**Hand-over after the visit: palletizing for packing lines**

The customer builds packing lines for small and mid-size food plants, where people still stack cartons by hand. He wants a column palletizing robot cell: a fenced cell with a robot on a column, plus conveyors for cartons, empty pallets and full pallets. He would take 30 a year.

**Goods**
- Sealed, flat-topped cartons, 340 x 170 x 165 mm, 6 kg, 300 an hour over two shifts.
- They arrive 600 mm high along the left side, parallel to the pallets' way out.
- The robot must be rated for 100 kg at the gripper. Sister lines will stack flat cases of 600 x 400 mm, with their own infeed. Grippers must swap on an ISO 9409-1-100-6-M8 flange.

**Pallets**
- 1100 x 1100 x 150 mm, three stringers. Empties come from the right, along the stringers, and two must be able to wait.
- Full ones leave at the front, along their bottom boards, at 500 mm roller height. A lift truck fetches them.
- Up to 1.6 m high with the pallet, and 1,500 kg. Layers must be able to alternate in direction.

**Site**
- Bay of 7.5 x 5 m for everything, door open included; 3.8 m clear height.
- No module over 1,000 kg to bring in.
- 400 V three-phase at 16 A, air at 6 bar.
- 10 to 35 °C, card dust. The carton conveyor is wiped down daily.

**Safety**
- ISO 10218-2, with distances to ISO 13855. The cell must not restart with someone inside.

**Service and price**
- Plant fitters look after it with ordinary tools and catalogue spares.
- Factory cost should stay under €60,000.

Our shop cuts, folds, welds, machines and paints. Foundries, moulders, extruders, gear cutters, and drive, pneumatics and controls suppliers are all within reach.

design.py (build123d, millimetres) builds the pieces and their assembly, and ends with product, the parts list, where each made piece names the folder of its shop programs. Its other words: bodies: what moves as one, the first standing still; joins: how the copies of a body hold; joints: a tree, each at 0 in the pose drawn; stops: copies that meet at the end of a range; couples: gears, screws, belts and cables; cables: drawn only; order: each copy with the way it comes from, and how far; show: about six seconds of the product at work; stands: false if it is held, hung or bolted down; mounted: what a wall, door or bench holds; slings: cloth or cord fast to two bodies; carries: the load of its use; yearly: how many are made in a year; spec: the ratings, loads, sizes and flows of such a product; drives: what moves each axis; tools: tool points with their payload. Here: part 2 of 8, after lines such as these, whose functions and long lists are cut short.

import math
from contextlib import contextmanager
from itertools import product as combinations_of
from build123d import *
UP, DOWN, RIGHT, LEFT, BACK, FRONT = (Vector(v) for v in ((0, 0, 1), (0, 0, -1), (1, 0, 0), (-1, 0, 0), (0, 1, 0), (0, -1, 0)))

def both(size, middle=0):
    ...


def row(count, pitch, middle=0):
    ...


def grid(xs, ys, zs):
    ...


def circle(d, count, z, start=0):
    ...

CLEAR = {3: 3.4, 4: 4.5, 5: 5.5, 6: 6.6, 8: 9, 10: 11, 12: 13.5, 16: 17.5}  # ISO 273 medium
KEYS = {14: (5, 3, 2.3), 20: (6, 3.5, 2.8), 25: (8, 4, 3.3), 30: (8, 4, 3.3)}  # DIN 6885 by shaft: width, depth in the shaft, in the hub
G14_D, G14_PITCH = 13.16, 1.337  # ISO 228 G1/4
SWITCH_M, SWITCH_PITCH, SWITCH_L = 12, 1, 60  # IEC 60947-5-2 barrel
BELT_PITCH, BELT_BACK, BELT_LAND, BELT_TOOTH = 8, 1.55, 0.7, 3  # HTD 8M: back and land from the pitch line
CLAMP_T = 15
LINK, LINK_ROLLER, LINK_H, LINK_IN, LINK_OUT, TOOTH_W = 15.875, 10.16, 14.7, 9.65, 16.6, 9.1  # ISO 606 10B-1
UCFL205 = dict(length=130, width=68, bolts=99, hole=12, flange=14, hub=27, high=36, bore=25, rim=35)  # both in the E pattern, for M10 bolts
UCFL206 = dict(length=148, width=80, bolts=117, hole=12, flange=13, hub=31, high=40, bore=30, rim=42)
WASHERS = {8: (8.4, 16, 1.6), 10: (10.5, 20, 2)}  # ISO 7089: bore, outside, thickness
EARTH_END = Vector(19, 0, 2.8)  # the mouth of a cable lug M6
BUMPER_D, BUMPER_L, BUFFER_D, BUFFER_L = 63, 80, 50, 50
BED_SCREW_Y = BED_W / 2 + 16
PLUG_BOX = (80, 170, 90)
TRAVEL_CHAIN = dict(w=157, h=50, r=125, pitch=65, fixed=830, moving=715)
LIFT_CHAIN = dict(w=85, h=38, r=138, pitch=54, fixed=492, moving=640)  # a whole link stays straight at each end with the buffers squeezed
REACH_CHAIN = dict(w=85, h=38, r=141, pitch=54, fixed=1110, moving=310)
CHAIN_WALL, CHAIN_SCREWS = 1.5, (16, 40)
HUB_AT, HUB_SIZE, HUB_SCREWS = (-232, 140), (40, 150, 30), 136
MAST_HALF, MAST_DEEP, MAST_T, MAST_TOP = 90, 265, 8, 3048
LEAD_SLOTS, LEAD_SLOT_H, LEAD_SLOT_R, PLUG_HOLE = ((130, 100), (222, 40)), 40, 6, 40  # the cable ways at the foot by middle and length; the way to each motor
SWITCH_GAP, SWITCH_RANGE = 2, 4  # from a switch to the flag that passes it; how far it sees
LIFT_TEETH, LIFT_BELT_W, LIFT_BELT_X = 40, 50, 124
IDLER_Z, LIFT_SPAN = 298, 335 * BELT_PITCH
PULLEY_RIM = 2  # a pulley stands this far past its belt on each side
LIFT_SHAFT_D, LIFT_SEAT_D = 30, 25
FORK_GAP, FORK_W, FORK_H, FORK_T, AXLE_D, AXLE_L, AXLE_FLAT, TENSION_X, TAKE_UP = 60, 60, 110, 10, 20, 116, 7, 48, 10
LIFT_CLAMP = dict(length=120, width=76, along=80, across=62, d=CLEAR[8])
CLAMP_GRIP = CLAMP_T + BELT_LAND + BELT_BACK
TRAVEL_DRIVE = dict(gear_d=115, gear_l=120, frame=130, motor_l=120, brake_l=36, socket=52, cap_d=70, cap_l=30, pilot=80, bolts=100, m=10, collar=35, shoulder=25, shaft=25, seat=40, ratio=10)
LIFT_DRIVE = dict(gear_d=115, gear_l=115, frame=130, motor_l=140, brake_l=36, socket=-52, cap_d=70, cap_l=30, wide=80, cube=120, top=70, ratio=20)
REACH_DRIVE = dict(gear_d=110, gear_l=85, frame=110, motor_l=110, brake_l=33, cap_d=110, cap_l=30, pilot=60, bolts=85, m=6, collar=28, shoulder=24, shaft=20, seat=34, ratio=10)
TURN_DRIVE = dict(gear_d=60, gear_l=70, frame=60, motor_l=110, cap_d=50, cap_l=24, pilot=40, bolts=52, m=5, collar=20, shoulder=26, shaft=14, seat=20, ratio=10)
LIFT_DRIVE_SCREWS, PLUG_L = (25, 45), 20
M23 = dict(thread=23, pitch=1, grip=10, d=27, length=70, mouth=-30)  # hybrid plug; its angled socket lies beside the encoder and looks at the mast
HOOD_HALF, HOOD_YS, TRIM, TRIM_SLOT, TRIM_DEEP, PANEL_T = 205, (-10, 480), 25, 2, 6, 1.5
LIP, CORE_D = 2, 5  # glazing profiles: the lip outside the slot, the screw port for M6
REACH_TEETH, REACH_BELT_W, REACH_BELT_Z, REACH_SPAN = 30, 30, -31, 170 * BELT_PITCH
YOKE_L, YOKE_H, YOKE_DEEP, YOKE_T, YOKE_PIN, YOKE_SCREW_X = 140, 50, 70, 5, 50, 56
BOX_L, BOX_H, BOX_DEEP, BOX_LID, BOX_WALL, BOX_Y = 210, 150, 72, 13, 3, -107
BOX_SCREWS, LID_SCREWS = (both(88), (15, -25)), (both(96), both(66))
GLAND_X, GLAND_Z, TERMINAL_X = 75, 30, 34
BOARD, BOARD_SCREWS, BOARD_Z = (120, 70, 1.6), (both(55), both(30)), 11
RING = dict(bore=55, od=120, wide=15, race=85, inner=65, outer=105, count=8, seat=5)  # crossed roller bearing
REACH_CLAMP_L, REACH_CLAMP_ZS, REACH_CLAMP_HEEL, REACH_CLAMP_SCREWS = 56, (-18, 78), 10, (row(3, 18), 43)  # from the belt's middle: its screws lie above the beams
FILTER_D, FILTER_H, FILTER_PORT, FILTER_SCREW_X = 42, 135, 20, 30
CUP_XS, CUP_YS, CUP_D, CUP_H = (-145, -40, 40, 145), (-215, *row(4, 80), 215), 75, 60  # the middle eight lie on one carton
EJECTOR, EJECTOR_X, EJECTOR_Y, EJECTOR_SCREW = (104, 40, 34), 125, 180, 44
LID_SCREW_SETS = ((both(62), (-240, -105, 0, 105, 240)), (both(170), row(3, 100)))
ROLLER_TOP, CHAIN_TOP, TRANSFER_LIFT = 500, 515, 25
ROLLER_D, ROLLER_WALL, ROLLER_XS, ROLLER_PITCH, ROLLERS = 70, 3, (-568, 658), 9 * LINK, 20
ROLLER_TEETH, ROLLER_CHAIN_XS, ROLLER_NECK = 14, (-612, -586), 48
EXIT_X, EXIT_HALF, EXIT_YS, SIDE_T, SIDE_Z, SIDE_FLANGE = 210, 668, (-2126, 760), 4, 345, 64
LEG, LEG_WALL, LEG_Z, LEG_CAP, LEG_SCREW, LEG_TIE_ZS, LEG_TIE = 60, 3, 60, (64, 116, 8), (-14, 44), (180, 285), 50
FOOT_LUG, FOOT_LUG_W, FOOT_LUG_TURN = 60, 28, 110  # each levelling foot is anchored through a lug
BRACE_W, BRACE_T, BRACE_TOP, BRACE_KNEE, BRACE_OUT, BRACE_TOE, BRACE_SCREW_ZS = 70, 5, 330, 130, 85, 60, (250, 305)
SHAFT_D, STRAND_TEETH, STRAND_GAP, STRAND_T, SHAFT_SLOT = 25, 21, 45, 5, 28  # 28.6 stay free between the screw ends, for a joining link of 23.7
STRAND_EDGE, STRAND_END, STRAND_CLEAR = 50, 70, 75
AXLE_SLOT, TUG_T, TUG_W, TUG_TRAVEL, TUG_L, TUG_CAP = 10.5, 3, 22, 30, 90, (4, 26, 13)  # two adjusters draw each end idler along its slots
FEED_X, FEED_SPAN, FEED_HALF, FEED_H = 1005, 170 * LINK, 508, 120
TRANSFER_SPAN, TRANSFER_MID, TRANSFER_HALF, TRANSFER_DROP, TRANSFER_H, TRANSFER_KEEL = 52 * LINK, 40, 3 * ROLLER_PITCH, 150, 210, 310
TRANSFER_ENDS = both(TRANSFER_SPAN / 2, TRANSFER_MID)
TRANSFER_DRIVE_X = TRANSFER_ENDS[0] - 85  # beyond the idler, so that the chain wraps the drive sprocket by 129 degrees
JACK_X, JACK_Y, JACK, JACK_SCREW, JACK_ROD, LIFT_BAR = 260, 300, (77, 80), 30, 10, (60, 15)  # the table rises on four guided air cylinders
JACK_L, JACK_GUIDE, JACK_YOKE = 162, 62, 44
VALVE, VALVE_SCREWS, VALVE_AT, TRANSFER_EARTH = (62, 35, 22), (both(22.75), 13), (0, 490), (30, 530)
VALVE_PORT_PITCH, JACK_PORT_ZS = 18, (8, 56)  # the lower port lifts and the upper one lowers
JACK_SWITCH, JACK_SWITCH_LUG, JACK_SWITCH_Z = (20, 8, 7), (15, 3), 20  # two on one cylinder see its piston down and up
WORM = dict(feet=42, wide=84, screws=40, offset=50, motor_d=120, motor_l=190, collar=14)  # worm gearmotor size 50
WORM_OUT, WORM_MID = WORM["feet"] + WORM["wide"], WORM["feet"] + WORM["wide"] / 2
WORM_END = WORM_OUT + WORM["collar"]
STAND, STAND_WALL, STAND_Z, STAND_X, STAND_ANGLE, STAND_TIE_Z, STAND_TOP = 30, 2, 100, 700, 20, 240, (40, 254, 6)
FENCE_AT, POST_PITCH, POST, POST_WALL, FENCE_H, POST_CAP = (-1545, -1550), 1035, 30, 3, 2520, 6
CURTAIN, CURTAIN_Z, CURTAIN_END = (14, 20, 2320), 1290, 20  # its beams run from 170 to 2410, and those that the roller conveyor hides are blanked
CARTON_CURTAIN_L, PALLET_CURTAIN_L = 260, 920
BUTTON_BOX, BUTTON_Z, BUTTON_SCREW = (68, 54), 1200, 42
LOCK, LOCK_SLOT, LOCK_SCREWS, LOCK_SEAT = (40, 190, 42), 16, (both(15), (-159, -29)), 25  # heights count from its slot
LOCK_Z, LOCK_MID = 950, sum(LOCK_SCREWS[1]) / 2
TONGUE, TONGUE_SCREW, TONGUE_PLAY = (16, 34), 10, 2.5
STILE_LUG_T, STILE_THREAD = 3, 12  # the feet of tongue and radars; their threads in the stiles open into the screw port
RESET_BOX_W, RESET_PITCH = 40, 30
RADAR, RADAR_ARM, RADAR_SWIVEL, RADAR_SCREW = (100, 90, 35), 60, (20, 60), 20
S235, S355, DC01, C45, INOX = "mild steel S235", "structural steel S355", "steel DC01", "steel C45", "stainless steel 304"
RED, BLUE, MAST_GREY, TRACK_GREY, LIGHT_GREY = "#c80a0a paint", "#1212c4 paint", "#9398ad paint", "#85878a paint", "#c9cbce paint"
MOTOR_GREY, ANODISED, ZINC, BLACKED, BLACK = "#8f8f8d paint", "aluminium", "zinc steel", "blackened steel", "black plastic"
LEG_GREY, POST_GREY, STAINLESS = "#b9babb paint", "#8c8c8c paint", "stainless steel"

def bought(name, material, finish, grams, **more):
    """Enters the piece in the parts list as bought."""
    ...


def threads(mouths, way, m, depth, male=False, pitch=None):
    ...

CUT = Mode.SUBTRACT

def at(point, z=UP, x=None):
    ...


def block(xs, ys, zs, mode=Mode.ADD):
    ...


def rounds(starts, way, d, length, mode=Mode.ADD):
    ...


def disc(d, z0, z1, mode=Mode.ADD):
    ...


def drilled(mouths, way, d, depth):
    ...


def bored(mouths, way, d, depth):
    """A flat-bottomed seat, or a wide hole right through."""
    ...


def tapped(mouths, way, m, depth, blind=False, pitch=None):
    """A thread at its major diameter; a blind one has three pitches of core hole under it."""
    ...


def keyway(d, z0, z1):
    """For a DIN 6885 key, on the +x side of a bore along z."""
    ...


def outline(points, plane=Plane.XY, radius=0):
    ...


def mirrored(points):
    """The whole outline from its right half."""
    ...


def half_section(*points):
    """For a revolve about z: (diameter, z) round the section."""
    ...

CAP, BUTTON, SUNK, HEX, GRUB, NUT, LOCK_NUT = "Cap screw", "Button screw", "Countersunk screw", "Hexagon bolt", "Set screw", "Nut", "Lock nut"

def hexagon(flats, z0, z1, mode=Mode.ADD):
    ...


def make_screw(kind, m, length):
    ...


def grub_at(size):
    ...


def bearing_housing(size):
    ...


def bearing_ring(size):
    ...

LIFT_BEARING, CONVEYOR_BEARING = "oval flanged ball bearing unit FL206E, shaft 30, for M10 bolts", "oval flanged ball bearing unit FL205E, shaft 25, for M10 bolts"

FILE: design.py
@bought(LIFT_BEARING, "bearing steel", "bright steel", 200, threads=threads([grub_at(UCFL206)], LEFT, 6, 6))
def make_lift_bearing_inner_ring():
    return bearing_ring(UCFL206)


@bought(CONVEYOR_BEARING, "cast iron", "dark grey paint", 535)
def make_conveyor_bearing_housing():
    return bearing_housing(UCFL205)


@bought(CONVEYOR_BEARING, "bearing steel", "bright steel", 120, threads=threads([grub_at(UCFL205)], LEFT, 6, 5))
def make_conveyor_bearing_inner_ring():
    return bearing_ring(UCFL205)


WRIST_BEARING = "bolted crossed roller bearing 55 x 120 x 15, static 29.5 kN"
RING_SINK = 5.4


def roller_race(play):
    race, middle = RING["race"] + play, RING["wide"] / 2
    return (race, 0), (race, middle - 4), (race + 8, middle), (race, middle + 4), (race, RING["wide"])


@bought(WRIST_BEARING, "bearing steel", "ground steel", 631)
def make_wrist_bearing_outer_ring():
    with BuildPart() as ring:
        revolve(half_section(*roller_race(0.1), (RING["od"], RING["wide"]), (RING["od"], 0)), Axis.Z)
        drilled(circle(RING["outer"], RING["count"], 0), UP, CLEAR[5], RING["wide"])
        bored(circle(RING["outer"], RING["count"], 0), UP, 9.5, RING_SINK)
    return ring.part


@bought(WRIST_BEARING, "bearing steel", "ground steel", 369, threads=threads(circle(RING["inner"], RING["count"], 0), UP, 5, RING["wide"]))
def make_wrist_bearing_inner_ring():
    with BuildPart() as ring:
        revolve(half_section(*roller_race(0), (RING["bore"], RING["wide"]), (RING["bore"], 0)), Axis.Z)
        tapped(circle(RING["inner"], RING["count"], 0), UP, 5, RING["wide"])
    return ring.part


def buffer(d, length, m, stud):
    with BuildPart() as pad:
        disc(d, 0, length)
        chamfer(pad.edges().sort_by(Axis.Z)[-1], d / 10)
        disc(m, -stud, 0)
    return pad.part


@bought("cellular polyurethane buffer 63 x 80 with stud M10, 300 J at 56 mm", "polyurethane", "dark grey plastic", 230, threads=threads([(0, 0, 0)], DOWN, 10, 16, True))
def make_track_buffer():
    return buffer(BUMPER_D, BUMPER_L, 10, 16)


@bought("cellular polyurethane buffer 50 x 50 with stud M8, 120 J at 35 mm", "polyurethane", BLACK, 100, threads=threads([(0, 0, 0)], DOWN, 8, 16, True))
def make_buffer():
    return buffer(BUFFER_D, BUFFER_L, 8, 16)


# ======================================================================== Servo gearmotors

TRAVEL_SERVO = "AC servo motor 400 V 1.5 kW, 4.8 N m, 3000 rpm, with planetary gearbox 10:1, 24 V spring brake, absolute encoder"
LIFT_SERVO = "AC servo motor 400 V 2 kW, 6.4 N m, 3000 rpm, with bevel gearbox 20:1, 24 V spring brake, absolute encoder"
REACH_SERVO = "round-body AC servo motor 400 V 750 W, 2.4 N m, 3000 rpm, with planetary gearbox 10:1, 24 V spring brake, absolute encoder"
TURN_SERVO = "AC servo motor 400 V 400 W, 1.27 N m, 3000 rpm, absolute encoder, with planetary gearbox 10:1"


def end_screw(drive):
    return 8 if drive["shaft"] >= 20 else 5


def face_holes(drive, z=0):
    return circle(drive["bolts"], 4, z, 45)


def face_threads(drive):
    return threads(face_holes(drive), UP, drive["m"], 2 * drive["m"] + 2)


def shaft_tip(drive):
    return 0, 0, 1 - drive["shoulder"] - drive["seat"]


def tip_thread(drive):
    return threads([shaft_tip(drive)], UP, end_screw(drive), 20)


def motor_end(drive):
    return drive["gear_l"] + drive["motor_l"] + drive.get("brake_l", 0)


def motor_plug(drive):
    """The mouth of the hybrid socket, which points along +x."""
    if "socket" in drive:
        return Vector(M23["mouth"], drive["socket"], motor_end(drive) + drive["cap_l"] - M23["thread"] / 2 - 1)
    if drive is REACH_DRIVE:
        return Vector(drive["frame"] / 2 + PLUG_L, 0, drive["gear_l"] + 20)
    return Vector(drive["cap_d"] / 2 + PLUG_L, 0, motor_end(drive) + drive["cap_l"] / 2)


def socket_thread(drive):
    return threads([motor_plug(drive)], LEFT, M23["thread"], M23["grip"], True, M23["pitch"])


def motor_square(drive, z0, z1):
    half, corner = drive["frame"] / 2, drive["frame"] / 8
    extrude(outline(mirrored([(half - corner, half), (half, half - corner), (half, corner - half), (half - corner, -half)]), Plane.XY.offset(z0)), z1 - z0)


def gearbox(drive):
    d, length = drive["gear_d"], drive["gear_l"]
    with BuildPart() as case:
        disc(d, 0, length)
        disc(drive["pilot"] - 0.03, -3, 0)
        if drive["frame"] > d:
            motor_square(drive, 0.8 * length, length)
        disc(drive["collar"] + 0.1, -3, 0.3 * length, CUT)  # output bearings and lip seal
        disc(0.7 * d + 1, 0.3 * length - 0.1, 0.7 * length + 0.1, CUT)  # ring gear
        disc(drive["frame"] / 6 + 0.1, 0.7 * length, length, CUT)
        tapped(face_holes(drive), UP, drive["m"], 2 * drive["m"] + 2)
    return case.part


def planet_carrier(drive):
    """The carrier with the output shaft and its key."""
    length, tip, (key, _, high) = drive["gear_l"], shaft_tip(drive), KEYS[drive["shaft"]]
    with BuildPart() as carrier:
        disc(0.7 * drive["gear_d"], 0.3 * length, 0.7 * length)
        disc(drive["collar"], -drive["shoulder"], 0.3 * length)
        disc(drive["shaft"] - 0.02, tip[2], -drive["shoulder"])
        block((0, drive["shaft"] / 2 + high - 0.3), both(key / 2 - 0.01), (tip[2] + 2, -drive["shoulder"] - 2))
        disc(drive["frame"] / 6 + 1, 0.5 * length - 1, 0.7 * length, CUT)  # room for the sun wheel
        tapped([tip], UP, end_screw(drive), 20)
    return carrier.part


def stator(drive):
    z0, z1 = drive["gear_l"], drive["gear_l"] + drive["motor_l"]
    with BuildPart() as motor:
        if drive is REACH_DRIVE:
            disc(drive["frame"], z0, z1)
            rounds([motor_plug(drive)], LEFT, 22, PLUG_L + 5)
        else:
            motor_square(drive, z0, z1)
        disc(drive["frame"] / 2 + 1, z0 + 18, z1 - 18, CUT)  # air gap
        disc(drive["frame"] / 6 + 0.1, z0, z1, CUT)  # rotor bearings
    return motor.part


def rotor(drive, sun_z):
    z0, z1 = drive["gear_l"], drive["gear_l"] + drive["motor_l"]
    with BuildPart() as shaft:
        disc(drive["frame"] / 6, sun_z, motor_end(drive) + 8)
        disc(drive["frame"] / 2, z0 + 18.1, z1 - 18.1)  # magnets
        disc(30, motor_end(drive) + 6, motor_end(drive) + 8)  # code disc
        if "brake_l" in drive:
            disc(90, z1 + 8, z1 + 16)  # brake disc
    return shaft.part


def encoder(drive):
    z0 = motor_end(drive)
    with BuildPart() as cap:
        disc(drive["cap_d"], z0, z0 + drive["cap_l"])
        chamfer(cap.edges().sort_by(Axis.Z)[-1], 2)
        if "socket" in drive:
            heel = M23["mouth"] - M23["grip"]
            block((heel - M23["thread"], heel), (0, 1.25 * drive["socket"]), (z0, z0 + drive["cap_l"]))
            block((heel - M23["thread"], 0), both(12), (z0, z0 + drive["cap_l"] - 4))
            rounds([motor_plug(drive)], LEFT, M23["thread"], M23["grip"])
        elif drive is not REACH_DRIVE:
            rounds([motor_plug(drive)], LEFT, drive["cap_l"] - 7, PLUG_L + 5)
        disc(34, z0, z0 + 10, CUT)
    return cap.part


def spring_brake(drive):
    z1 = motor_end(drive)
    z0 = z1 - drive["brake_l"]
    with BuildPart() as brake:
        if drive is REACH_DRIVE:
            disc(drive["frame"], z0, z1)
        else:
            motor_square(drive, z0, z1)
        disc(94, z0 + 7.8, z0 + 16.2, CUT)
        disc(drive["frame"] / 6 + 2, z0, z1, CUT)
    return brake.part


@bought("keyed hybrid servo plug M23, 630 V 20 A", "brass", "nickel", 120, threads=threads([(0, 0, 0)], DOWN, M23["thread"], M23["grip"], pitch=M23["pitch"]))
def make_servo_plug():
    d, low, end = M23["d"], -M23["grip"], M23["length"] - M23["grip"]
    with BuildPart() as plug:
        revolve(half_section((0, 0), (M23["thread"], 0), (M23["thread"], low), (d, low), (d, 14), (d - 3, 16), (d - 3, end - 12), (d - 8, end), (0, end)), Axis.Z)
    return plug.part


@bought(TRAVEL_SERVO, "steel", "dark grey paint", 5600, threads=face_threads(TRAVEL_DRIVE))
def make_travel_gearbox():
    return gearbox(TRAVEL_DRIVE)


@bought(TRAVEL_SERVO, "steel", "steel", 2200, threads=tip_thread(TRAVEL_DRIVE))
def make_travel_output_shaft():
    return planet_carrier(TRAVEL_DRIVE)


@bought(TRAVEL_SERVO, "steel", "black paint", 5400)
def make_travel_motor_stator():
    return stator(TRAVEL_DRIVE)


@bought(TRAVEL_SERVO, "steel", "steel", 2300)
def make_travel_motor_rotor():
    return rotor(TRAVEL_DRIVE, TRAVEL_DRIVE["gear_l"] / 2)


@bought(TRAVEL_SERVO, "steel", "black paint", 1700)
def make_travel_brake():
    return spring_brake(TRAVEL_DRIVE)


@bought(TRAVEL_SERVO, "aluminium", "black paint", 250, threads=socket_thread(TRAVEL_DRIVE))
def make_travel_encoder():
    return encoder(TRAVEL_DRIVE)


LIFT_DRIVE_HOLES = grid(both(LIFT_DRIVE_SCREWS[1]), both(LIFT_DRIVE_SCREWS[0]), -LIFT_DRIVE["top"])
CROWN_WHEEL_D, SLEEVE_D = 90, 45


@bought(LIFT_SERVO, "steel", "dark grey paint", 6800, threads=threads(LIFT_DRIVE_HOLES, UP, 8, 16))
def make_lift_gearbox():
    """The hollow shaft lies along y."""
    drive = LIFT_DRIVE
    with BuildPart() as case:
        block(both(drive["cube"] / 2), both(drive["wide"] / 2), (-drive["top"], drive["cube"] / 2))
        disc(drive["gear_d"], drive["cube"] / 2, drive["gear_l"])
        motor_square(drive, drive["gear_l"] - 18, drive["gear_l"])
        drilled([(0, -drive["wide"] / 2, 0)], BACK, SLEEVE_D + 0.1, drive["wide"])
        bored([(0, -15.1, 0)], BACK, CROWN_WHEEL_D + 1, 30.2)
        disc(drive["frame"] / 6 + 0.1, 0, drive["gear_l"], CUT)
        tapped(LIFT_DRIVE_HOLES, UP, 8, 16)
    return case.part


@bought(LIFT_SERVO, "steel", "steel", 1500)
def make_lift_output_sleeve():
    with BuildPart() as sleeve:
        disc(SLEEVE_D, *both(LIFT_DRIVE["wide"] / 2 + 1.9))
        disc(CROWN_WHEEL_D, *both(15))
        disc(LIFT_SHAFT_D, *both(LIFT_DRIVE["wide"]), CUT)
        keyway(LIFT_SHAFT_D, *both(LIFT_DRIVE["wide"]))
    return sleeve.part


@bought(LIFT_SERVO, "steel", "black paint", 6200)
def make_lift_motor_stator():
    return stator(LIFT_DRIVE)


@bought(LIFT_SERVO, "steel", "steel", 2900)
def make_lift_motor_rotor():
    return rotor(LIFT_DRIVE, CROWN_WHEEL_D / 2 + 0.1)


@bought(LIFT_SERVO, "steel", "black paint", 2100)
def make_lift_brake():
    return spring_brake(LIFT_DRIVE)


@bought(LIFT_SERVO, "aluminium", "black paint", 250, threads=socket_thread(LIFT_DRIVE))
def make_lift_encoder():
    return encoder(LIFT_DRIVE)


@bought(REACH_SERVO, "aluminium", MOTOR_GREY, 1700, threads=face_threads(REACH_DRIVE))
def make_reach_gearbox():
    return gearbox(REACH_DRIVE)


@bought(REACH_SERVO, "steel", "steel", 900, threads=tip_thread(REACH_DRIVE))
def make_reach_output_shaft():
    return planet_carrier(REACH_DRIVE)


@bought(REACH_SERVO, "aluminium", MOTOR_GREY, 2600)
def make_reach_motor_stator():
    return stator(REACH_DRIVE)


@bought(REACH_SERVO, "steel", "steel", 1000)
def make_reach_motor_rotor():
    return rotor(REACH_DRIVE, REACH_DRIVE["gear_l"] / 2)


@bought(REACH_SERVO, "steel", MOTOR_GREY, 900)
def make_reach_brake():
    return spring_brake(REACH_DRIVE)


@bought(REACH_SERVO, "aluminium", MOTOR_GREY, 350)
def make_reach_encoder():
    return encoder(REACH_DRIVE)


@bought(TURN_SERVO, "steel", LIGHT_GREY, 650, threads=face_threads(TURN_DRIVE))
def make_turn_gearbox():
    return gearbox(TURN_DRIVE)


@bought(TURN_SERVO, "steel", "steel", 330, threads=tip_thread(TURN_DRIVE))
def make_turn_output_shaft():
    return planet_carrier(TURN_DRIVE)


@bought(TURN_SERVO, "aluminium", LIGHT_GREY, 950)
def make_turn_motor_stator():
    return stator(TURN_DRIVE)


@bought(TURN_SERVO, "steel", "steel", 330)
def make_turn_motor_rotor():
    return rotor(TURN_DRIVE, TURN_DRIVE["gear_l"] / 2)


@bought(TURN_SERVO, "aluminium", LIGHT_GREY, 90)
def make_turn_encoder():
    return encoder(TURN_DRIVE)


# ======================================================================== Belts, pulleys and cable chains

def toothed_belt(teeth, span, width):
    """Round two equal pulleys, at the origin and at x = span."""
    r = teeth * BELT_PITCH / (2 * math.pi)

    def spot(s, depth):
        if s < span:
            return Vector(s, r - depth)
        return Vector(span, 0) + Vector(0, r - depth).rotate(Axis.Z, -math.degrees((s - span) / r))

    tooth = ((-2.7, 0), (-1.3, BELT_TOOTH), (1.3, BELT_TOOTH), (2.7, 0))
    half = [spot((k + 0.5) * BELT_PITCH + s, BELT_LAND + depth) for k in range(span // BELT_PITCH + teeth // 2) for s, depth in tooth]
    with BuildSketch() as back:
        with Locations((span / 2, 0)):
            SlotCenterToCenter(span, 2 * (r + BELT_BACK))
    section = Face(back.face().outer_wire(), [Wire.make_polygon(half + [Vector(span, 0) - p for p in half])])
    with BuildPart() as belt:
        extrude(Pos(0, 0, -width / 2) * section, width, dir=UP, clean=False)
    return belt.part


def toothed_rim(teeth, width):
    d = teeth * BELT_PITCH / math.pi - 2 * BELT_LAND - 0.06
    disc(d, *both(width / 2 + 0.5))
    rounds(circle(d - 1.2, teeth, -width, 90 + 180 / teeth), UP, 6, 2 * width, CUT)
    rounds(grid(0, 0, (-width / 2 - PULLEY_RIM, width / 2 + 0.5)), UP, d + 10, PULLEY_RIM - 0.5)  # flanges


def ball_races(bore, length, rows, play=0):
    """The section of an idler's inner sleeve along z, with a ridge for each row of balls."""
    rim = bore + 8 + 2 * play
    inner = 0 if play else bore + 0.02
    return half_section((inner, -length / 2), (rim, -length / 2), *[p for z in rows for p in ((rim, z - 4), (rim + 8, z), (rim, z + 4))], (rim, length / 2), (inner, length / 2))


def idler_sleeve(*races):
    with BuildPart() as sleeve:
        revolve(ball_races(*races), Axis.Z)
    return sleeve.part


def keyed_pulley(teeth, width, bore):
    with BuildPart() as pulley:
        toothed_rim(teeth, width)
        disc(bore, -width, width, CUT)
        keyway(bore, -width, width)
    return pulley.part


def idler_pulley(teeth, width, races):
    with BuildPart() as pulley:
        toothed_rim(teeth, width)
        revolve(ball_races(*races, play=0.05), Axis.Z, mode=CUT)
    return pulley.part


def clamp_holes(size, z):
    return grid(both(size["along"] / 2), both(size["across"] / 2), z)


def clamp_grooves(length, ys):
    """The grooved face lies on z = 0, on the belt's lands."""
    rounds(grid(row(length // BELT_PITCH + 1, BELT_PITCH), ys[0], 0.6), BACK, 6, ys[1] - ys[0], CUT)


LIFT_IDLER, LIFT_RACES = "idler pulley HTD 8M, 40 teeth, 50 mm belt, on two ball bearings 6004", (AXLE_D, FORK_GAP - 0.4, both(18))
REACH_IDLER, REACH_RACES = "idler pulley HTD 8M, 30 teeth, 30 mm belt, on two ball bearings 6000", (10, YOKE_H - 2 * YOKE_T, both(10))


@bought("timing belt HTD 8M, 50 wide, steel cord, 5680 long", "rubber", "black rubber", 1700, flexible=True)
def make_lift_belt():
    return toothed_belt(LIFT_TEETH, LIFT_SPAN, LIFT_BELT_W)


@bought("timing pulley HTD 8M, 40 teeth, 50 mm belt, bore 25, keyway", "steel", BLACKED, 2900)
def make_lift_pulley():
    return keyed_pulley(LIFT_TEETH, LIFT_BELT_W, LIFT_SEAT_D)


@bought(LIFT_IDLER, "aluminium", ANODISED, 1100)
def make_lift_idler():
    return idler_pulley(LIFT_TEETH, LIFT_BELT_W, LIFT_RACES)


@bought(LIFT_IDLER, "bearing steel", "bright steel", 160)
def make_lift_idler_bearing():
    return idler_sleeve(*LIFT_RACES)


@bought("belt clamp plate HTD 8M for a 50 mm belt", "aluminium", ANODISED, 300)
def make_lift_belt_clamp():
    with BuildPart() as clamp:
        block(both(LIFT_CLAMP["length"] / 2), both(LIFT_CLAMP["width"] / 2), (0, CLAMP_T))
        clamp_grooves(LIFT_CLAMP["length"], both(LIFT_CLAMP["width"] / 2))
        drilled(clamp_holes(LIFT_CLAMP, 0), UP, LIFT_CLAMP["d"], CLAMP_T)
    return clamp.part


@bought("timing belt HTD 8M, 30 wide, steel cord, 2960 long", "rubber", "#6e6e6e plastic", 520, flexible=True)
def make_reach_belt():
    return toothed_belt(REACH_TEETH, REACH_SPAN, REACH_BELT_W)


@bought("timing pulley HTD 8M, 30 teeth, 30 mm belt, bore 20, keyway", "aluminium", ANODISED, 350)
def make_reach_pulley():
    return keyed_pulley(REACH_TEETH, REACH_BELT_W, REACH_DRIVE["shaft"])


@bought(REACH_IDLER, "aluminium", ANODISED, 360)
def make_reach_idler():
    return idler_pulley(REACH_TEETH, REACH_BELT_W, REACH_RACES)


@bought(REACH_IDLER, "bearing steel", "bright steel", 65)
def make_reach_idler_bearing():
    return idler_sleeve(*REACH_RACES)


@bought("belt clamp plate HTD 8M for a 30 mm belt, tapped M5", "aluminium", ANODISED, 200, threads=threads(grid(*REACH_CLAMP_SCREWS, 0), UP, 5, CLAMP_T))
def make_reach_belt_clamp():
    top = REACH_CLAMP_ZS[1]
    with BuildPart() as clamp:
        block(both(REACH_CLAMP_L / 2), REACH_CLAMP_ZS, (0, CLAMP_T))
        block(both(REACH_CLAMP_L / 2), (top - REACH_CLAMP_HEEL, top), (CLAMP_T - CLAMP_GRIP, 0))  # it rocks on this heel and squeezes the belt
        clamp_grooves(REACH_CLAMP_L, both(-REACH_CLAMP_ZS[0]))
        tapped(grid(*REACH_CLAMP_SCREWS, 0), UP, 5, CLAMP_T)
    return clamp.part


def chain_seats(size):
    """Where the end screws bear inside a cable chain, and the way their heads look: fixed end, moving end."""
    inset = size["h"] / 2 - CHAIN_WALL
    fixed_way = FRONT if size is REACH_CHAIN else BACK
    return [(grid([s - size[run] for s in CHAIN_SCREWS], y - way.Y * inset, 0), way) for run, y, way in (("fixed", -size["r"], fixed_way), ("moving", size["r"], BACK))]


def cable_chain(size):
    """The bend lies about the origin toward +x, the fixed run at -y and the moving run at +y."""
    w, h, r, pitch = size["w"], size["h"], size["r"], size["pitch"]
    bend = round(math.pi * r / pitch)
    joints = [Location((0, 0), k * 180 / bend) * Pos(0, -r) for k in range(bend + 1)]
    joints += [Pos(-k * pitch, y) for run, y in (("fixed", -r), ("moving", r)) for k in range(1, size[run] // pitch)]
    with BuildPart() as chain:
        for wall, mode in ((0, Mode.ADD), (CHAIN_WALL, CUT)):
            inner, outer = both(h / 2 - wall, r)
            with BuildSketch():
                with BuildLine():
                    for side, run in ((-1, size["fixed"]), (1, size["moving"])):
                        Polyline((0, side * outer), (-run, side * outer), (-run, side * inner), (0, side * inner))
                    for radius in (inner, outer):
                        CenterArc((0, 0), radius, -90, 180)
                make_face()
            extrude(amount=w / 2 - wall, both=True, mode=mode)
        with Locations(*joints):  # gaps between the lids of the links, and their pivots
            Box(4, h + 4, w - 12, mode=CUT)
            Cylinder(4, w, mode=CUT)
        for seats, way in chain_seats(size):
            drilled(seats, -way, CLEAR[5], CHAIN_WALL)
            drilled(seats, way, 14, h)
    return chain.part


@bought("cable chain 157 x 50, radius 125, 30 links, end links with strain relief combs", "nylon", BLACK, 2400, flexible=True)
def make_travel_cable_chain():
    return cable_chain(TRAVEL_CHAIN)


@bought("cable chain 85 x 38, radius 138, 29 links, end links with strain relief combs", "nylon", BLACK, 1170, flexible=True)
def make_lift_cable_chain():
    return cable_chain(LIFT_CHAIN)


@bought("cable chain 85 x 38, radius 141, 34 links, end links with strain relief combs", "nylon", BLACK, 1400, flexible=True)
def make_reach_cable_chain():
    return cable_chain(REACH_CHAIN)


# ======================================================================== Electrics and air

def barrel():
    """The sensing face lies on z = 0 and looks up."""
    with BuildPart() as sensor:
        disc(SWITCH_M, 8 - SWITCH_L, 0)
        disc(9, -SWITCH_L, 0)
    return sensor.part


BARREL_THREAD = threads([(0, 0, 0)], DOWN, SWITCH_M, SWITCH_L - 8, True, SWITCH_PITCH)


@bought(f"inductive proximity sensor M12 x 1, flush, range {SWITCH_RANGE} mm on all metals, 24 V 10 mA, PNP", "brass", "nickel", 30, threads=BARREL_THREAD)
def make_proximity_sensor():
    return barrel()


@bought("diffuse photoelectric sensor M12 x 1, range set to 200 mm or less, 24 V 20 mA, PNP", "brass", "nickel", 30, threads=BARREL_THREAD)
def make_photocell():
    return barrel()


@bought("heavy-duty connector box: supply socket for the cabinet's leads, 400 V 16 A, 24 V 6 A, bus and air", "aluminium", LIGHT_GREY, 1600)
def make_connector_box():
    w, length, h = PLUG_BOX
    with BuildPart() as box:
        block(both(w / 2), both(length / 2), (0, h))
        fillet(box.edges().filter_by(Axis.Z), 6)
        block(both(15), both(BED_SCREW_Y + 9), (0, 6))
        block((-w / 2 - 22, 0), both(60), both(22, h / 2))  # the keyed socket
        block((-w / 2 - 22, -w / 2 - 4), both(56), both(18, h / 2), CUT)
        block((-w / 2 - 22, 0), both(4), (h / 2 + 14, h / 2 + 18))
        drilled(grid(0, both(BED_SCREW_Y), 0), UP, CLEAR[6], 6)
    return box.part


HUB_PORT_YS = row(7, 18)


@bought("fieldbus input and output module IP67, 24 V 2 W, seven M12 sockets", "PA6", BLACK, 260)
def make_sensor_hub():
    w, length, h = HUB_SIZE
    with BuildPart() as hub:
        block(both(w / 2), both(length / 2), (0, h - 10))
        rounds(grid(0, HUB_PORT_YS, 0), UP, 14, h)
        drilled(grid(0, both(HUB_SCREWS / 2), 0), UP, CLEAR[5], h)
    return hub.part


ENCLOSURE = "die-cast enclosure 210 x 150 x 85, IP65"
GLAND_SEATS = [(Vector(GLAND_X, BOX_H / 2, GLAND_Z), BACK), (Vector(-GLAND_X, BOX_H / 2, GLAND_Z), BACK), (Vector(TERMINAL_X, -BOX_H / 2, GLAND_Z), FRONT), (Vector(-TERMINAL_X, -BOX_H / 2, GLAND_Z), FRONT)]
BOX_THREADS = threads(grid(*LID_SCREWS, BOX_DEEP), DOWN, 4, 12) + threads(grid(*BOARD_SCREWS, BOARD_Z), DOWN, 3, 8) + [t for p, way in GLAND_SEATS for t in threads([p], -way, 16, 6, pitch=1.5)]


@bought(ENCLOSURE + ", base", "aluminium", LIGHT_GREY, 720, threads=BOX_THREADS)
def make_junction_box():
    with BuildPart() as box:
        block(both(BOX_L / 2), both(BOX_H / 2), (0, BOX_DEEP))
        fillet(box.edges().filter_by(Axis.Z), 4)
        block(both(BOX_L / 2 - BOX_WALL), both(BOX_H / 2 - BOX_WALL), (BOX_WALL, BOX_DEEP), CUT)
        rounds(grid(*LID_SCREWS, 0), UP, 14, BOX_DEEP)
        rounds(grid(*BOARD_SCREWS, 0), UP, 7, BOARD_Z)
        tapped(grid(*LID_SCREWS, BOX_DEEP), DOWN, 4, 12)
        tapped(grid(*BOARD_SCREWS, BOARD_Z), DOWN, 3, 8)
        drilled(grid(*BOX_SCREWS, 0), UP, CLEAR[8], BOX_WALL)
        for seat, way in GLAND_SEATS:
            rounds([seat], -way, 24, 6)
            tapped([seat], -way, 16, 6)
    return box.part


@bought(ENCLOSURE + ", lid with seal", "aluminium", LIGHT_GREY, 320)
def make_junction_box_lid():
    with BuildPart() as lid:
        block(both(BOX_L / 2), both(BOX_H / 2), (0, BOX_LID))
        fillet(lid.edges().filter_by(Axis.Z), 4)
        block(both(BOX_L / 2 - BOX_WALL), both(BOX_H / 2 - BOX_WALL), (0, BOX_LID - BOX_WALL), CUT)
        rounds(grid(*LID_SCREWS, 0), UP, 14, BOX_LID)
        drilled(grid(*LID_SCREWS, 0), UP, CLEAR[4], BOX_LID)
        bored(grid(*LID_SCREWS, BOX_LID), DOWN, 8, 5)
    return lid.part


@bought("nylon cable gland M16 x 1.5, IP68", "PA6", "light grey plastic", 6, threads=threads([(0, 0, 0)], DOWN, 16, 8, True, 1.5))
def make_cable_gland():
    with BuildPart() as gland:
        revolve(half_section((0, -8), (16, -8), (16, 14), (13, 20), (0, 20)), Axis.Z)
        hexagon(19, 0, 13)
        disc(9, -8, 20, CUT)
    return gland.part


def grommet(neck, bore, t):
    with BuildPart() as ring:
        revolve(half_section((bore, -3), (neck - 1, -3), (neck + 1.2, 0), (neck, 0), (neck, t), (neck + 5, t), (neck + 5, t + 3), (bore, t + 3)), Axis.Z)
    return ring.part


@bought("push-in rubber grommet for a 40 hole in 8 mm plate", "rubber", "black rubber", 9)
def make_mast_grommet():
    return grommet(PLUG_HOLE, PLUG_HOLE - 8, MAST_T)


def slot_grommet(length):
    with BuildPart() as liner:
        for z0, z1, out, mode in ((-2, 0, 0.6, Mode.ADD), (0, MAST_T, 0, Mode.ADD), (MAST_T, MAST_T + 2, 3, Mode.ADD), (-2, MAST_T + 2, -2, CUT)):
            with BuildSketch(Plane.XY.offset(z0)):
                RectangleRounded(length + 2 * out, LEAD_SLOT_H + 2 * out, LEAD_SLOT_R + out)
            extrude(amount=z1 - z0, mode=mode)
    return liner.part


@bought("rubber grommet strip for 8 mm plate, cut 270 long", "rubber", "black rubber", 10)
def make_long_grommet_strip():
    return slot_grommet(LEAD_SLOTS[0][1])


@bought("rubber grommet strip for 8 mm plate, cut 150 long", "rubber", "black rubber", 5.5)
def make_short_grommet_strip():
    return slot_grommet(LEAD_SLOTS[1][1])


@bought("crimp cable lug with ring M6, bare, 4-6 mm2", "copper", "tin", 1.9)
def make_earth_lug():
    with BuildPart() as lug:
        disc(12, 0, 1)
        block((0, 13), both(2.4), (0, 1))
        rounds([EARTH_END], LEFT, 5.5, 7)
        drilled([EARTH_END], LEFT, 3.4, 6)
        disc(6.4, 0, 1, CUT)
    return lug.part

VALVE_SUPPLY, VALVE_LEAD = Vector(0, -VALVE[1] / 2, VALVE[2] / 2), Vector(82, 31.5, VALVE[2] / 2)
VALVE_OUTLETS, VALVE_EXHAUSTS = grid(row(2, VALVE_PORT_PITCH), VALVE[1] / 2, VALVE[2] / 2), grid(both(VALVE_PORT_PITCH), -VALVE[1] / 2, VALVE[2] / 2)


@bought("pneumatic solenoid valve 5/2, G1/4, 24 V DC, spring return", "aluminium", ANODISED, 220)
def make_transfer_valve():
    length, w, h = VALVE
    with BuildPart() as valve:
        block((-length / 2 - 5, length / 2 + 14), both(w / 2), (0, h))  # body, end cover and pilot
        block((length / 2 + 14, length / 2 + 43), (-12.5, 42.5), (0.5, h - 0.5))  # coil and plug
        rounds([VALVE_LEAD], LEFT, 16, 12)
        for ports, way in (([VALVE_SUPPLY, *VALVE_EXHAUSTS], BACK), (VALVE_OUTLETS, FRONT)):
            drilled(ports, way, 8, 10)
        drilled(grid(*VALVE_SCREWS, 0), UP, 4.3, h)
    return valve.part


@bought("air filter with pressure regulator, push-in 10 mm, 10 bar", "aluminium", LIGHT_GREY, 280)
def make_air_filter():
    with BuildPart() as unit:
        block(both(FILTER_D / 2), both(FILTER_D / 2), (0, 2 * FILTER_PORT))
        block(both(FILTER_SCREW_X + 8), both(10), (0, 5))
        disc(FILTER_D - 2, 0, FILTER_H - 15)
        disc(26, 0, FILTER_H)
        drilled([(0, -FILTER_D / 2, FILTER_PORT)], BACK, 10, FILTER_D)
        drilled(grid(both(FILTER_SCREW_X), 0, 0), UP, CLEAR[5], 5)
    return unit.part


@bought("compact vacuum ejector 24 V with suction valve 2 W, open at rest, blow-off valve 2 W with automatic timer, non-return valve, vacuum sensor, filter and silencer", "aluminium", "#9a9ca0 paint", 380)
def make_ejector():
    """The non-return valve holds the load if the air fails. When suction is switched off, the unit itself gives a pulse of air that lets the carton go."""
    length, w, h = EJECTOR
    with BuildPart() as unit:
        block(both(length / 2), both(w / 2), (0, 8))
        block(both(length / 2 - 16), both(w / 2), (0, h))
        for ys in ((-12, -1), (1, 12)):  # suction valve and blow-off valve
            block((-34, -4), ys, (h, h + 16))
        rounds([(18, 0, h)], UP, 24, 30)  # silencer
        disc(8, 0, h / 2 + 4, CUT)  # vacuum port
        drilled(grid(both(EJECTOR_SCREW), 0, 0), UP, CLEAR[5], 8)
    return unit.part


@bought("distributor block for air and 24 V valve signals, one in, two out", "aluminium", ANODISED, 160)
def make_head_distributor():
    with BuildPart() as unit:
        block(both(22), both(25), (0, 30))
        block(both(LID_SCREW_SETS[0][0][1] + 8), both(10), (0, 4))
        drilled(grid(LID_SCREW_SETS[0][0], 0, 0), UP, CLEAR[5], 4)
    return unit.part


SUCTION_CUP = "bellows suction cup 75 mm, nitrile, G1/4 male with flow check valve, 150 N"


@bought(SUCTION_CUP, "brass", "nickel", 28, threads=threads([(0, 0, 0)], UP, G14_D, 9.5, True, G14_PITCH))
def make_cup_fitting():
    with BuildPart() as fitting:
        hexagon(17, -6, 0)
        disc(G14_D, 0, 9.5)
        disc(13, -16, 0)
        disc(6, -16, 10, CUT)
    return fitting.part


@bought(SUCTION_CUP, "rubber NBR", "black rubber", 35, flexible=True)
def make_suction_cup():
    outside = [(21, -6), (21, -16), (CUP_D - 6, -30), (40, -43), (CUP_D, -CUP_H)]
    with BuildPart() as cup:
        revolve(half_section(*outside, *[(d - 8, z) for d, z in reversed(outside)]), Axis.Z)
    return cup.part


STOP_STATION = "emergency stop station, 40 mm head, 2 NC, 24 V"


@bought(STOP_STATION, "PC", "yellow plastic", 170)
def make_stop_button_box():
    size, h = BUTTON_BOX
    with BuildPart() as box:
        block(both(size / 2), both(size / 2), (0, h))
        fillet(box.edges().filter_by(Axis.Z), 5)
        block(both(BUTTON_SCREW + 7), both(10), (0, 4))
        drilled(grid(both(BUTTON_SCREW), 0, 0), UP, CLEAR[5], 4)
        disc(22, h - 12, h, CUT)
    return box.part


@bought(STOP_STATION, "PC", "red plastic", 30)
def make_stop_button():
    h = BUTTON_BOX[1]
    with BuildPart() as button:
        revolve(half_section((0, h - 12), (22, h - 12), (22, h + 18), (40, h + 18), (40, h + 28), (28, h + 35), (0, h + 35)), Axis.Z)
    return button.part


def curtain_bar(length, screw_way):
    """Along z; it looks along +x."""
    deep, w, _ = CURTAIN
    with BuildPart() as bar:
        block((0, deep), both(w / 2), both(length / 2))
        block((deep - 1, deep), both(5), both(length / 2 - 2 * CURTAIN_END), CUT)  # window
        drilled([p - screw_way * w for p in grid(deep / 2, 0, both(length / 2 - CURTAIN_END))], screw_way, CLEAR[5], 2 * w)
    return bar.part


@bought("slim safety light curtain bar, type 4, 14 mm, field 2240, fixed blanking and muting inputs, 24 V 3 W", "aluminium", ANODISED, 1350)
def make_light_curtain():
    return curtain_bar(CURTAIN[2], RIGHT)


@bought("slim safety light curtain bar, type 4, 14 mm, field 180, passes taught outlines, 24 V 2 W", "aluminium", ANODISED, 150)
def make_carton_gate_curtain():
    return curtain_bar(CARTON_CURTAIN_L, BACK)


@bought("slim safety light curtain bar, type 4, 14 mm, field 840, passes taught outlines, 24 V 3 W", "aluminium", ANODISED, 540)
def make_pallet_gate_curtain():
    return curtain_bar(PALLET_CURTAIN_L, BACK)


RESET_STATION = "slim push-button station, two flush buttons 22 mm, 1 NO each, 24 V"
RESET_SEATS = grid(row(2, RESET_PITCH), 0, BUTTON_BOX[1])


@bought(RESET_STATION, "PC", "light grey plastic", 110)
def make_reset_box():
    size, h = BUTTON_BOX
    with BuildPart() as box:
        block(both(size / 2), both(RESET_BOX_W / 2), (0, h))
        fillet(box.edges().filter_by(Axis.Z), 5)
        block(both(BUTTON_SCREW + 7), both(10), (0, 4))
        drilled(grid(both(BUTTON_SCREW), 0, 0), UP, CLEAR[5], 4)
        bored(RESET_SEATS, DOWN, 22, 12)
    return box.part


def flush_button():
    with BuildPart() as button:
        revolve(half_section((0, -12), (22, -12), (22, 0), (28, 0), (28, 8), (22, 8), (22, 7), (0, 7)), Axis.Z)
    return button.part


@bought(RESET_STATION, "PC", "blue plastic", 12)
def make_reset_button():
    return flush_button()


@bought(RESET_STATION, "PC", "white plastic", 12)
def make_entry_button():
    return flush_button()


LOCK_LEAD = Vector(0, -LOCK[2] / 2, LOCK_SLOT - LOCK[1])


@bought("safety door switch 40 x 190, locking 1300 N by spring, 24 V 8 W to unlock, 2 NC, with escape release", "PA6-GF30", "dark grey plastic", 520)
def make_guard_lock():
    """Its back lies on y = 0, and its head is turned so that the tongue enters there, at the origin."""
    w, _, deep = LOCK
    holes = grid(LOCK_SCREWS[0], -deep, LOCK_SCREWS[1])
    with BuildPart() as lock:
        block(both(w / 2), (-deep, 0), (LOCK_LEAD.Z, LOCK_SLOT))
        fillet(lock.edges().filter_by(Axis.Y), 2)
        block(both(TONGUE[0] / 2 + TONGUE_PLAY), (-TONGUE[1], 0), both(STILE_LUG_T / 2 + TONGUE_PLAY), CUT)
        rounds([(0, -deep, LOCK_MID)], FRONT, 14, 12)  # escape button
        rounds([(0, -deep - 12, LOCK_MID)], FRONT, 36, 8)
        drilled(holes, BACK, CLEAR[5], deep)
        bored(holes, BACK, 11, deep - LOCK_SEAT)
    return lock.part


@bought("self-aligning tongue for a safety door switch, with foot and padlock eye", "stainless steel", STAINLESS, 22)
def make_lock_tongue():
    w, length = TONGUE
    with BuildPart() as tongue:
        block(both(w / 2), (-STILE_LUG_T, 0), both(TONGUE_SCREW + 6))
        block(both(w / 2), (-length, 0), both(STILE_LUG_T / 2))
        drilled([(0, w / 2 - length, -STILE_LUG_T / 2)], UP, 8, STILE_LUG_T)
        drilled(grid(0, 0, both(TONGUE_SCREW)), FRONT, CLEAR[4], STILE_LUG_T)
    return tongue.part


@bought("tamper-proof button head screw M4 x 10, with thread lock", "steel", ZINC, 1.3, threads=threads([(0, 0, 0)], DOWN, 4, 10, True))
def make_safety_screw():
    return make_screw(BUTTON, 4, 10)


RADAR_HEAD = at(FRONT * RADAR_ARM, UP, LEFT + FRONT) * Pos((RADAR_SWIVEL[0] + RADAR[2]) / 2 - 2, 0)


@bought("safety radar sensor on a swivel foot, PL d, field 90 by 30 degrees, range set to 3 m, 24 V 4 W", "PA6", "light grey plastic", 380)
def make_presence_radar():
    """Its foot lies on x = 0. It sees a person who only breathes, and passes over what stands still."""
    (w, h, deep), (d, length) = RADAR, RADAR_SWIVEL
    with BuildPart() as radar:
        with Locations(RADAR_HEAD):
            Box(deep, w, h)
        fillet(radar.edges().filter_by(Axis.Z), 6)
        rounds([(0, -RADAR_ARM, -length / 2)], UP, d, length)
        block((-STILE_LUG_T, 0), (-RADAR_ARM, 7), both(length / 2))
        drilled(grid(0, 0, both(RADAR_SCREW)), LEFT, CLEAR[4], STILE_LUG_T)
    return radar.part


# ======================================================================== Bought conveyor and fence parts

def pitch_radius(teeth):
    return LINK / 2 / math.sin(math.pi / teeth)


def chain_path(centres, teeth):
    """The rollers' middles anticlockwise round equal sprockets, and for each sprocket the angle at which a roller sits. The last run takes up the slack."""
    r, centres = pitch_radius(teeth), [Vector(c) for c in centres]
    runs = [b - a for a, b in zip(centres, centres[1:] + centres[:1])]
    leaves = [math.degrees(math.atan2(v.Y, v.X)) - 90 for v in runs]
    rollers, phases, owed = [], [], 0
    for k, (centre, run) in enumerate(zip(centres, runs)):
        wrap = (leaves[k] - leaves[k - 1]) % 360 * teeth / 360
        phases.append(leaves[k - 1] + owed * 360 / teeth)
        while owed < wrap - 1e-6:
            rollers.append(centre + Vector(r, 0).rotate(Axis.Z, leaves[k - 1] + owed * 360 / teeth))
            owed += 1
        owed -= wrap
        links = run.length / LINK if k < len(runs) - 1 else owed + round(run.length / LINK - owed)
        while owed < links - 1e-6:
            rollers.append(centre + Vector(r, 0).rotate(Axis.Z, leaves[k]) + run * (owed / links))
            owed += 1
        owed -= links
    return rollers, phases


def roller_chain(centres, teeth):
    """Flat-sided chain: its side plates as two bands, with the rollers between them."""
    r = pitch_radius(teeth)
    with BuildPart() as chain:
        with BuildSketch(Plane.XY.offset(LINK_IN / 2), Plane.XY.offset(-LINK_OUT / 2)):
            for radius, mode in ((r + LINK_H / 2, Mode.ADD), (r - LINK_H / 2, CUT)):
                if len(centres) == 2:
                    SlotCenterPoint((Vector(centres[0]) + Vector(centres[1])) / 2, centres[1], 2 * radius, mode=mode)
                else:
                    add(Face(Wire.make_polygon(centres).offset_2d(radius)), mode=mode)
        extrude(amount=(LINK_OUT - LINK_IN) / 2)
        with Locations(*chain_path(centres, teeth)[0]):
            Cylinder(LINK_ROLLER / 2, LINK_IN + 1)
    return chain.part


def sprocket_teeth(teeth, z):
    """A tooth gap points along +x."""
    r, seat = pitch_radius(teeth), 0.505 * LINK_ROLLER
    lip = Vector(-seat, 0).rotate(Axis.Z, -65)
    tip = lip + Vector(9, 0).rotate(Axis.Z, 25)
    with BuildSketch() as gap:
        with BuildLine():
            ThreePointArc(lip, (-seat, 0), (lip.X, -lip.Y))
            Polyline((lip.X, -lip.Y), (tip.X, -tip.Y), tip, lip)
        make_face()
    with BuildSketch(Plane.XY.offset(z - TOOTH_W / 2)) as wheel:
        Circle(r + 3.4)
        with PolarLocations(r, teeth):
            add(gap.sketch, mode=CUT)
    extrude(wheel.sketch, TOOTH_W)


FEED_LOOP = ((0, 0), (FEED_SPAN, 0))
TRANSFER_LOOP = ((TRANSFER_DRIVE_X, -TRANSFER_DROP), (TRANSFER_ENDS[1], 0), (TRANSFER_ENDS[0], 0))
ROLLER_LOOP = ((0, 0), (ROLLER_PITCH, 0))
SPROCKET_HUB, SPROCKET_GRUB = (44, 36), Vector(0, 22, 13)
IDLER_SPROCKET, SPROCKET_RACES = "idler sprocket 10B-1, 21 teeth, on a ball bearing, bore 10", (10, STRAND_GAP, [0])


@bought("roller chain 10B-1, flat-sided, 361 pitches", "steel", "steel", 5400)
def make_pallet_chain():
    return roller_chain(FEED_LOOP, STRAND_TEETH)


@bought("roller chain 10B-1, flat-sided, 142 pitches", "steel", "steel", 2130)
def make_transfer_chain():
    return roller_chain(TRANSFER_LOOP, STRAND_TEETH)


@bought("roller chain 10B-1, flat-sided, 32 pitches", "steel", "steel", 480)
def make_roller_chain():
    return roller_chain(ROLLER_LOOP, ROLLER_TEETH)


def keyed_sprocket(teeth):
    with BuildPart() as sprocket:
        sprocket_teeth(teeth, 0)
        disc(SPROCKET_HUB[0], *both(SPROCKET_HUB[1] / 2))
        disc(SHAFT_D, *both(SPROCKET_HUB[1]), CUT)
        keyway(SHAFT_D, *both(SPROCKET_HUB[1]))
        tapped([SPROCKET_GRUB], FRONT, 6, SPROCKET_GRUB.Y)
    return sprocket.part


@bought("sprocket 10B-1, 21 teeth, bore 25, keyway 8", C45, "steel", 720, threads=threads([SPROCKET_GRUB], FRONT, 6, 9.5))
def make_drive_sprocket():
    return keyed_sprocket(STRAND_TEETH)


@bought("sprocket 10B-1, 14 teeth, bore 25, keyway 8", C45, "steel", 420, threads=threads([SPROCKET_GRUB], FRONT, 6, 9.5))
def make_roller_drive_sprocket():
    return keyed_sprocket(ROLLER_TEETH)


@bought(IDLER_SPROCKET, C45, "steel", 620)
def make_idler_sprocket():
    with BuildPart() as sprocket:
        sprocket_teeth(STRAND_TEETH, 0)
        disc(SPROCKET_HUB[0], *both(9))
        revolve(ball_races(*SPROCKET_RACES, play=0.05), Axis.Z, mode=CUT)
    return sprocket.part


@bought(IDLER_SPROCKET, "bearing steel", "bright steel", 62)
def make_idler_sprocket_bearing():
    return idler_sleeve(*SPROCKET_RACES)


@bought(IDLER_SPROCKET, "bearing steel", "bright steel", 56)
def make_end_idler_bearing():
    bore, length, rows = SPROCKET_RACES
    return idler_sleeve(bore, length - 2 * TUG_T, rows)


@bought("chain adjuster for a 10 mm axle, flat eye with stem M8", "steel", ZINC, 48, threads=threads([(TUG_L, 0, STRAND_T / 2)], LEFT, 8, TUG_L - STRAND_END + TUG_TRAVEL, True))
def make_chain_adjuster():
    """The eye lies under z = 0, inside the plate, and the stem in the plate's slot."""
    neck = STRAND_END - TUG_TRAVEL
    with BuildPart() as tug:
        disc(TUG_W, -TUG_T, 0)
        block((0, neck), both(TUG_W / 2), (-TUG_T, 0))
        rounds([(neck / 2, 0, STRAND_T / 2)], RIGHT, 8, TUG_L - neck / 2)
        disc(10.2, -TUG_T, 0, CUT)
    return tug.part


@bought("end plate for a chain adjuster M8", "steel", ZINC, 9)
def make_adjuster_cap():
    t, length, w = TUG_CAP
    with BuildPart() as cap:
        block((0, t), both(length / 2), both(w / 2))
        drilled([(0, 0, 0)], RIGHT, WASHERS[8][0], t)
    return cap.part


ROLLER_BORE, ROLLER_SPIGOT = ROLLER_D - 2 * ROLLER_WALL, 24
HEAD_LONG, CAP_LONG = EXIT_HALF + ROLLER_XS[0] + ROLLER_SPIGOT, EXIT_HALF - ROLLER_XS[1] + ROLLER_SPIGOT
HEAD_X, CAP_X = HEAD_LONG / 2 - EXIT_HALF, EXIT_HALF - CAP_LONG / 2
HEAD_BEARING, HEAD_BEARING_D, HEAD_RACES = "sealed two-row ball bearing cartridge 20 x 42 for a roller drive head", 42, (AXLE_D, HEAD_LONG - 0.4, both(35))
HEAD_SEAT = (10 - HEAD_LONG / 2, HEAD_LONG / 2 - 6)
BEARING_CAP, CAP_RACES = "roller end cap for tube 70 x 3, with ball bearing 6004", (AXLE_D, CAP_LONG - 0.4, [-4])


@bought("weld-in roller drive head for tube 70 x 3, two sprockets 10B-1 of 14 teeth", "steel", ZINC, 900)
def make_roller_drive_head():
    tube = ROLLER_XS[0] - HEAD_X
    with BuildPart() as head:
        disc(ROLLER_NECK, 10 - HEAD_LONG / 2, tube)
        disc(ROLLER_D, tube - 2, tube)
        disc(ROLLER_BORE - 0.4, tube, HEAD_LONG / 2 - 1)
        for x in ROLLER_CHAIN_XS:
            sprocket_teeth(ROLLER_TEETH, x - HEAD_X)
        disc(HEAD_BEARING_D, *HEAD_SEAT, CUT)
        disc(HEAD_BEARING_D - 6, *both(HEAD_LONG), CUT)
    return head.part


@bought(HEAD_BEARING, "bearing steel", "bright steel", 600)
def make_drive_head_outer_ring():
    with BuildPart() as ring:
        disc(HEAD_BEARING_D + 0.03, *HEAD_SEAT)
        revolve(ball_races(*HEAD_RACES, play=0.05), Axis.Z, mode=CUT)
    return ring.part


@bought(HEAD_BEARING, "bearing steel", "bright steel", 260)
def make_drive_head_bearing():
    return idler_sleeve(*HEAD_RACES)


@bought(BEARING_CAP, "PA6", "light grey plastic", 110)
def make_roller_end_cap():
    tube = ROLLER_XS[1] - CAP_X
    with BuildPart() as cap:
        disc(ROLLER_BORE + 0.08, 1 - CAP_LONG / 2, tube)
        disc(ROLLER_D, tube, tube + 3)
        revolve(ball_races(*CAP_RACES, play=0.05), Axis.Z, mode=CUT)
    return cap.part


@bought(BEARING_CAP, "bearing steel", "bright steel", 80)
def make_end_cap_bearing():
    return idler_sleeve(*CAP_RACES)


GEARMOTOR = "three-phase motor 400 V 370 W with worm gearbox size 50, 25:1, 56 rpm, 47 N m, hollow shaft 25"
WORM_GRUB = Vector(0, 20, WORM_OUT + WORM["collar"] / 2)
WORM_LEAD = Vector(150, -WORM["offset"], WORM_MID + WORM["motor_d"] / 2 + 22)


def worm_holes(z):
    return grid(both(WORM["screws"]), both(WORM["screws"]), z)


@bought(GEARMOTOR, "aluminium", "#b4b8c0 paint", 9000)
def make_conveyor_gearmotor():
    """Its feet stand on z = 0, the hollow shaft lies on z, and the motor points along +x."""
    d, low, nose = WORM["motor_d"], -WORM["offset"], 80
    with BuildPart() as unit:
        block(both(60), (low - 32, 60), (WORM["feet"], WORM_OUT))
        fillet(unit.edges().filter_by(Axis.Z), 16)
        rounds(worm_holes(0), UP, 18, WORM["feet"])
        rounds([(55, low, WORM_MID)], RIGHT, 60, 20)
        rounds([(nose - 10, low, WORM_MID)], RIGHT, d, 20)  # flange
        rounds([(nose, low, WORM_MID)], RIGHT, d - 16, WORM["motor_l"] - 10)
        with Locations(*[Pos(nose + 70, low, WORM_MID) * Rot(turn, 0, 0) for turn in range(15, 180, 30)]):  # cooling ribs
            Box(124, d - 2, 4)
        rounds([(nose + 130, low, WORM_MID)], RIGHT, d, WORM["motor_l"] - 130)  # fan cowl
        block(both(36, WORM_LEAD.X), both(36, low), (WORM_MID, WORM_LEAD.Z))  # terminal box
        disc(40.1, 0, WORM_OUT, CUT)
        disc(81, *both(12.1, WORM_MID), CUT)
        drilled(worm_holes(0), UP, CLEAR[8], WORM_OUT)
    return unit.part


@bought(GEARMOTOR, "steel", "steel", 1200, threads=threads([WORM_GRUB], FRONT, 6, 7.5))
def make_worm_wheel_sleeve():
    with BuildPart() as sleeve:
        disc(40, WORM["feet"], WORM_END)
        disc(80, *both(12, WORM_MID))
        disc(SHAFT_D, 0, WORM_END, CUT)
        keyway(SHAFT_D, 0, WORM_END)
        tapped([WORM_GRUB], FRONT, 6, WORM_GRUB.Y)
    return sleeve.part


AIR_JACK = "guided compact air cylinder 63 x 25, double-acting, with two guide rods 20, yoke plate and throttles, 1870 N at 6 bar"
JACK_GUIDES = grid(0, both(JACK_GUIDE), JACK[1] + JACK_ROD)
JACK_SWITCH_HOLES = grid(-JACK[0] / 2, -JACK_SWITCH_LUG[0], (JACK_SWITCH_Z, JACK_SWITCH_Z + TRANSFER_LIFT))


@bought(AIR_JACK, "aluminium", ANODISED, 2100, threads=threads(JACK_SWITCH_HOLES, RIGHT, 3, 7))
def make_transfer_cylinder():
    size, h = JACK
    with BuildPart() as body:
        block(both(size / 2), both(JACK_L / 2), (0, h))
        chamfer(body.edges().filter_by(Axis.Z), 3)
        disc(63, 12, 28 + TRANSFER_LIFT, CUT)
        disc(20.1, 20, h, CUT)
        drilled(JACK_GUIDES, DOWN, 20.1, h + JACK_ROD)  # slide bushes
        drilled(grid(both(JACK_SCREW), both(JACK_SCREW), 0), UP, CLEAR[6], h)
        tapped(JACK_SWITCH_HOLES, RIGHT, 3, 7)  # for the nuts in its switch rail
    return body.part


@bought(AIR_JACK, "steel", "chrome", 1250, threads=threads(JACK_GUIDES, DOWN, 10, 18))
def make_transfer_piston():
    with BuildPart() as piston:
        disc(62.9, 12, 28)
        disc(20, 12, JACK[1] + JACK_ROD)
        block(both(JACK_YOKE / 2), both(JACK_L / 2 - 2), (JACK[1] + 1, JACK[1] + JACK_ROD))
        rounds(JACK_GUIDES, DOWN, 20, JACK[1] + JACK_ROD - 2)
        tapped(JACK_GUIDES, DOWN, 10, 18)
    return piston.part


@bought("magnetic cylinder sensor with fixing lug, 24 V 10 mA, PNP", "aluminium", ANODISED, 4)
def make_cylinder_sensor():
    """The origin is under its screw."""
    (length, w, h), (middle, lug_t) = JACK_SWITCH, JACK_SWITCH_LUG
    with BuildPart() as sensor:
        block(both(length / 2, middle), both(w / 2), (0, h))
        block((-w / 2, middle), both(w / 2), (0, lug_t))
        drilled([(0, 0, 0)], UP, CLEAR[3], lug_t)
    return sensor.part


LEVELLING_FOOT = "bolt-down levelling foot M16 x 100, fixed base 80 with fixing lug, 1500 kg"


@bought(LEVELLING_FOOT, "PA6-GF30", BLACK, 100)
def make_foot_base():
    with BuildPart() as base:
        revolve(half_section((0, 0), (80, 0), (80, 10), (40, 30), (16, 30), (16, 14), (0, 14)), Axis.Z)
        with BuildSketch():
            SlotCenterPoint((FOOT_LUG / 2, 0), (FOOT_LUG, 0), FOOT_LUG_W)
        extrude(amount=BRACE_T)
        drilled([(FOOT_LUG, 0, 0)], UP, CLEAR[10], BRACE_T)
    return base.part


@bought(LEVELLING_FOOT, "steel", ZINC, 210, threads=threads([(0, 0, 40)], UP, 16, 100, True))
def make_foot_stud():
    with BuildPart() as stud:
        disc(16, 14, 140)
        hexagon(24, 30, 40)
    return stud.part


def tube_plug(size, wall, head, length, m=0):
    """The head lies under z = 0, the ribbed plug above it."""
    with BuildPart() as plug:
        with BuildSketch():
            RectangleRounded(size, size, 1.5 * wall)
        extrude(amount=-head)
        with BuildSketch():
            RectangleRounded(size - 2 * wall, size - 2 * wall, wall)
        extrude(amount=length)
        if m:
            tapped([(0, 0, -head)], UP, m, head + length)
    return plug.part


@bought("steel threaded tube insert 60 x 60 x 3, M16, 1500 kg", "steel", ZINC, 300, threads=threads([(0, 0, -4)], UP, 16, 34))
def make_leg_insert():
    return tube_plug(LEG, LEG_WALL, 4, 30, 16)


@bought("threaded tube insert 30 x 30 x 2, M16", "PA6", "grey plastic", 30, threads=threads([(0, 0, -4)], UP, 16, 34))
def make_stand_insert():
    return tube_plug(STAND, STAND_WALL, 4, 30, 16)


@bought("ribbed end plug for tube 30 x 30 x 3", "LDPE", BLACK, 9)
def make_post_cap():
    return tube_plug(POST, POST_WALL, POST_CAP, 14)


@bought("end cap for glazing profile 25 x 25", "PA6", "light grey plastic", 1.5)
def make_trim_cap():
    with BuildPart() as cap:
        block(both(TRIM / 2), both(TRIM / 2), (0, 2))
        disc(CORE_D + 0.08, -7, 0)
    return cap.part
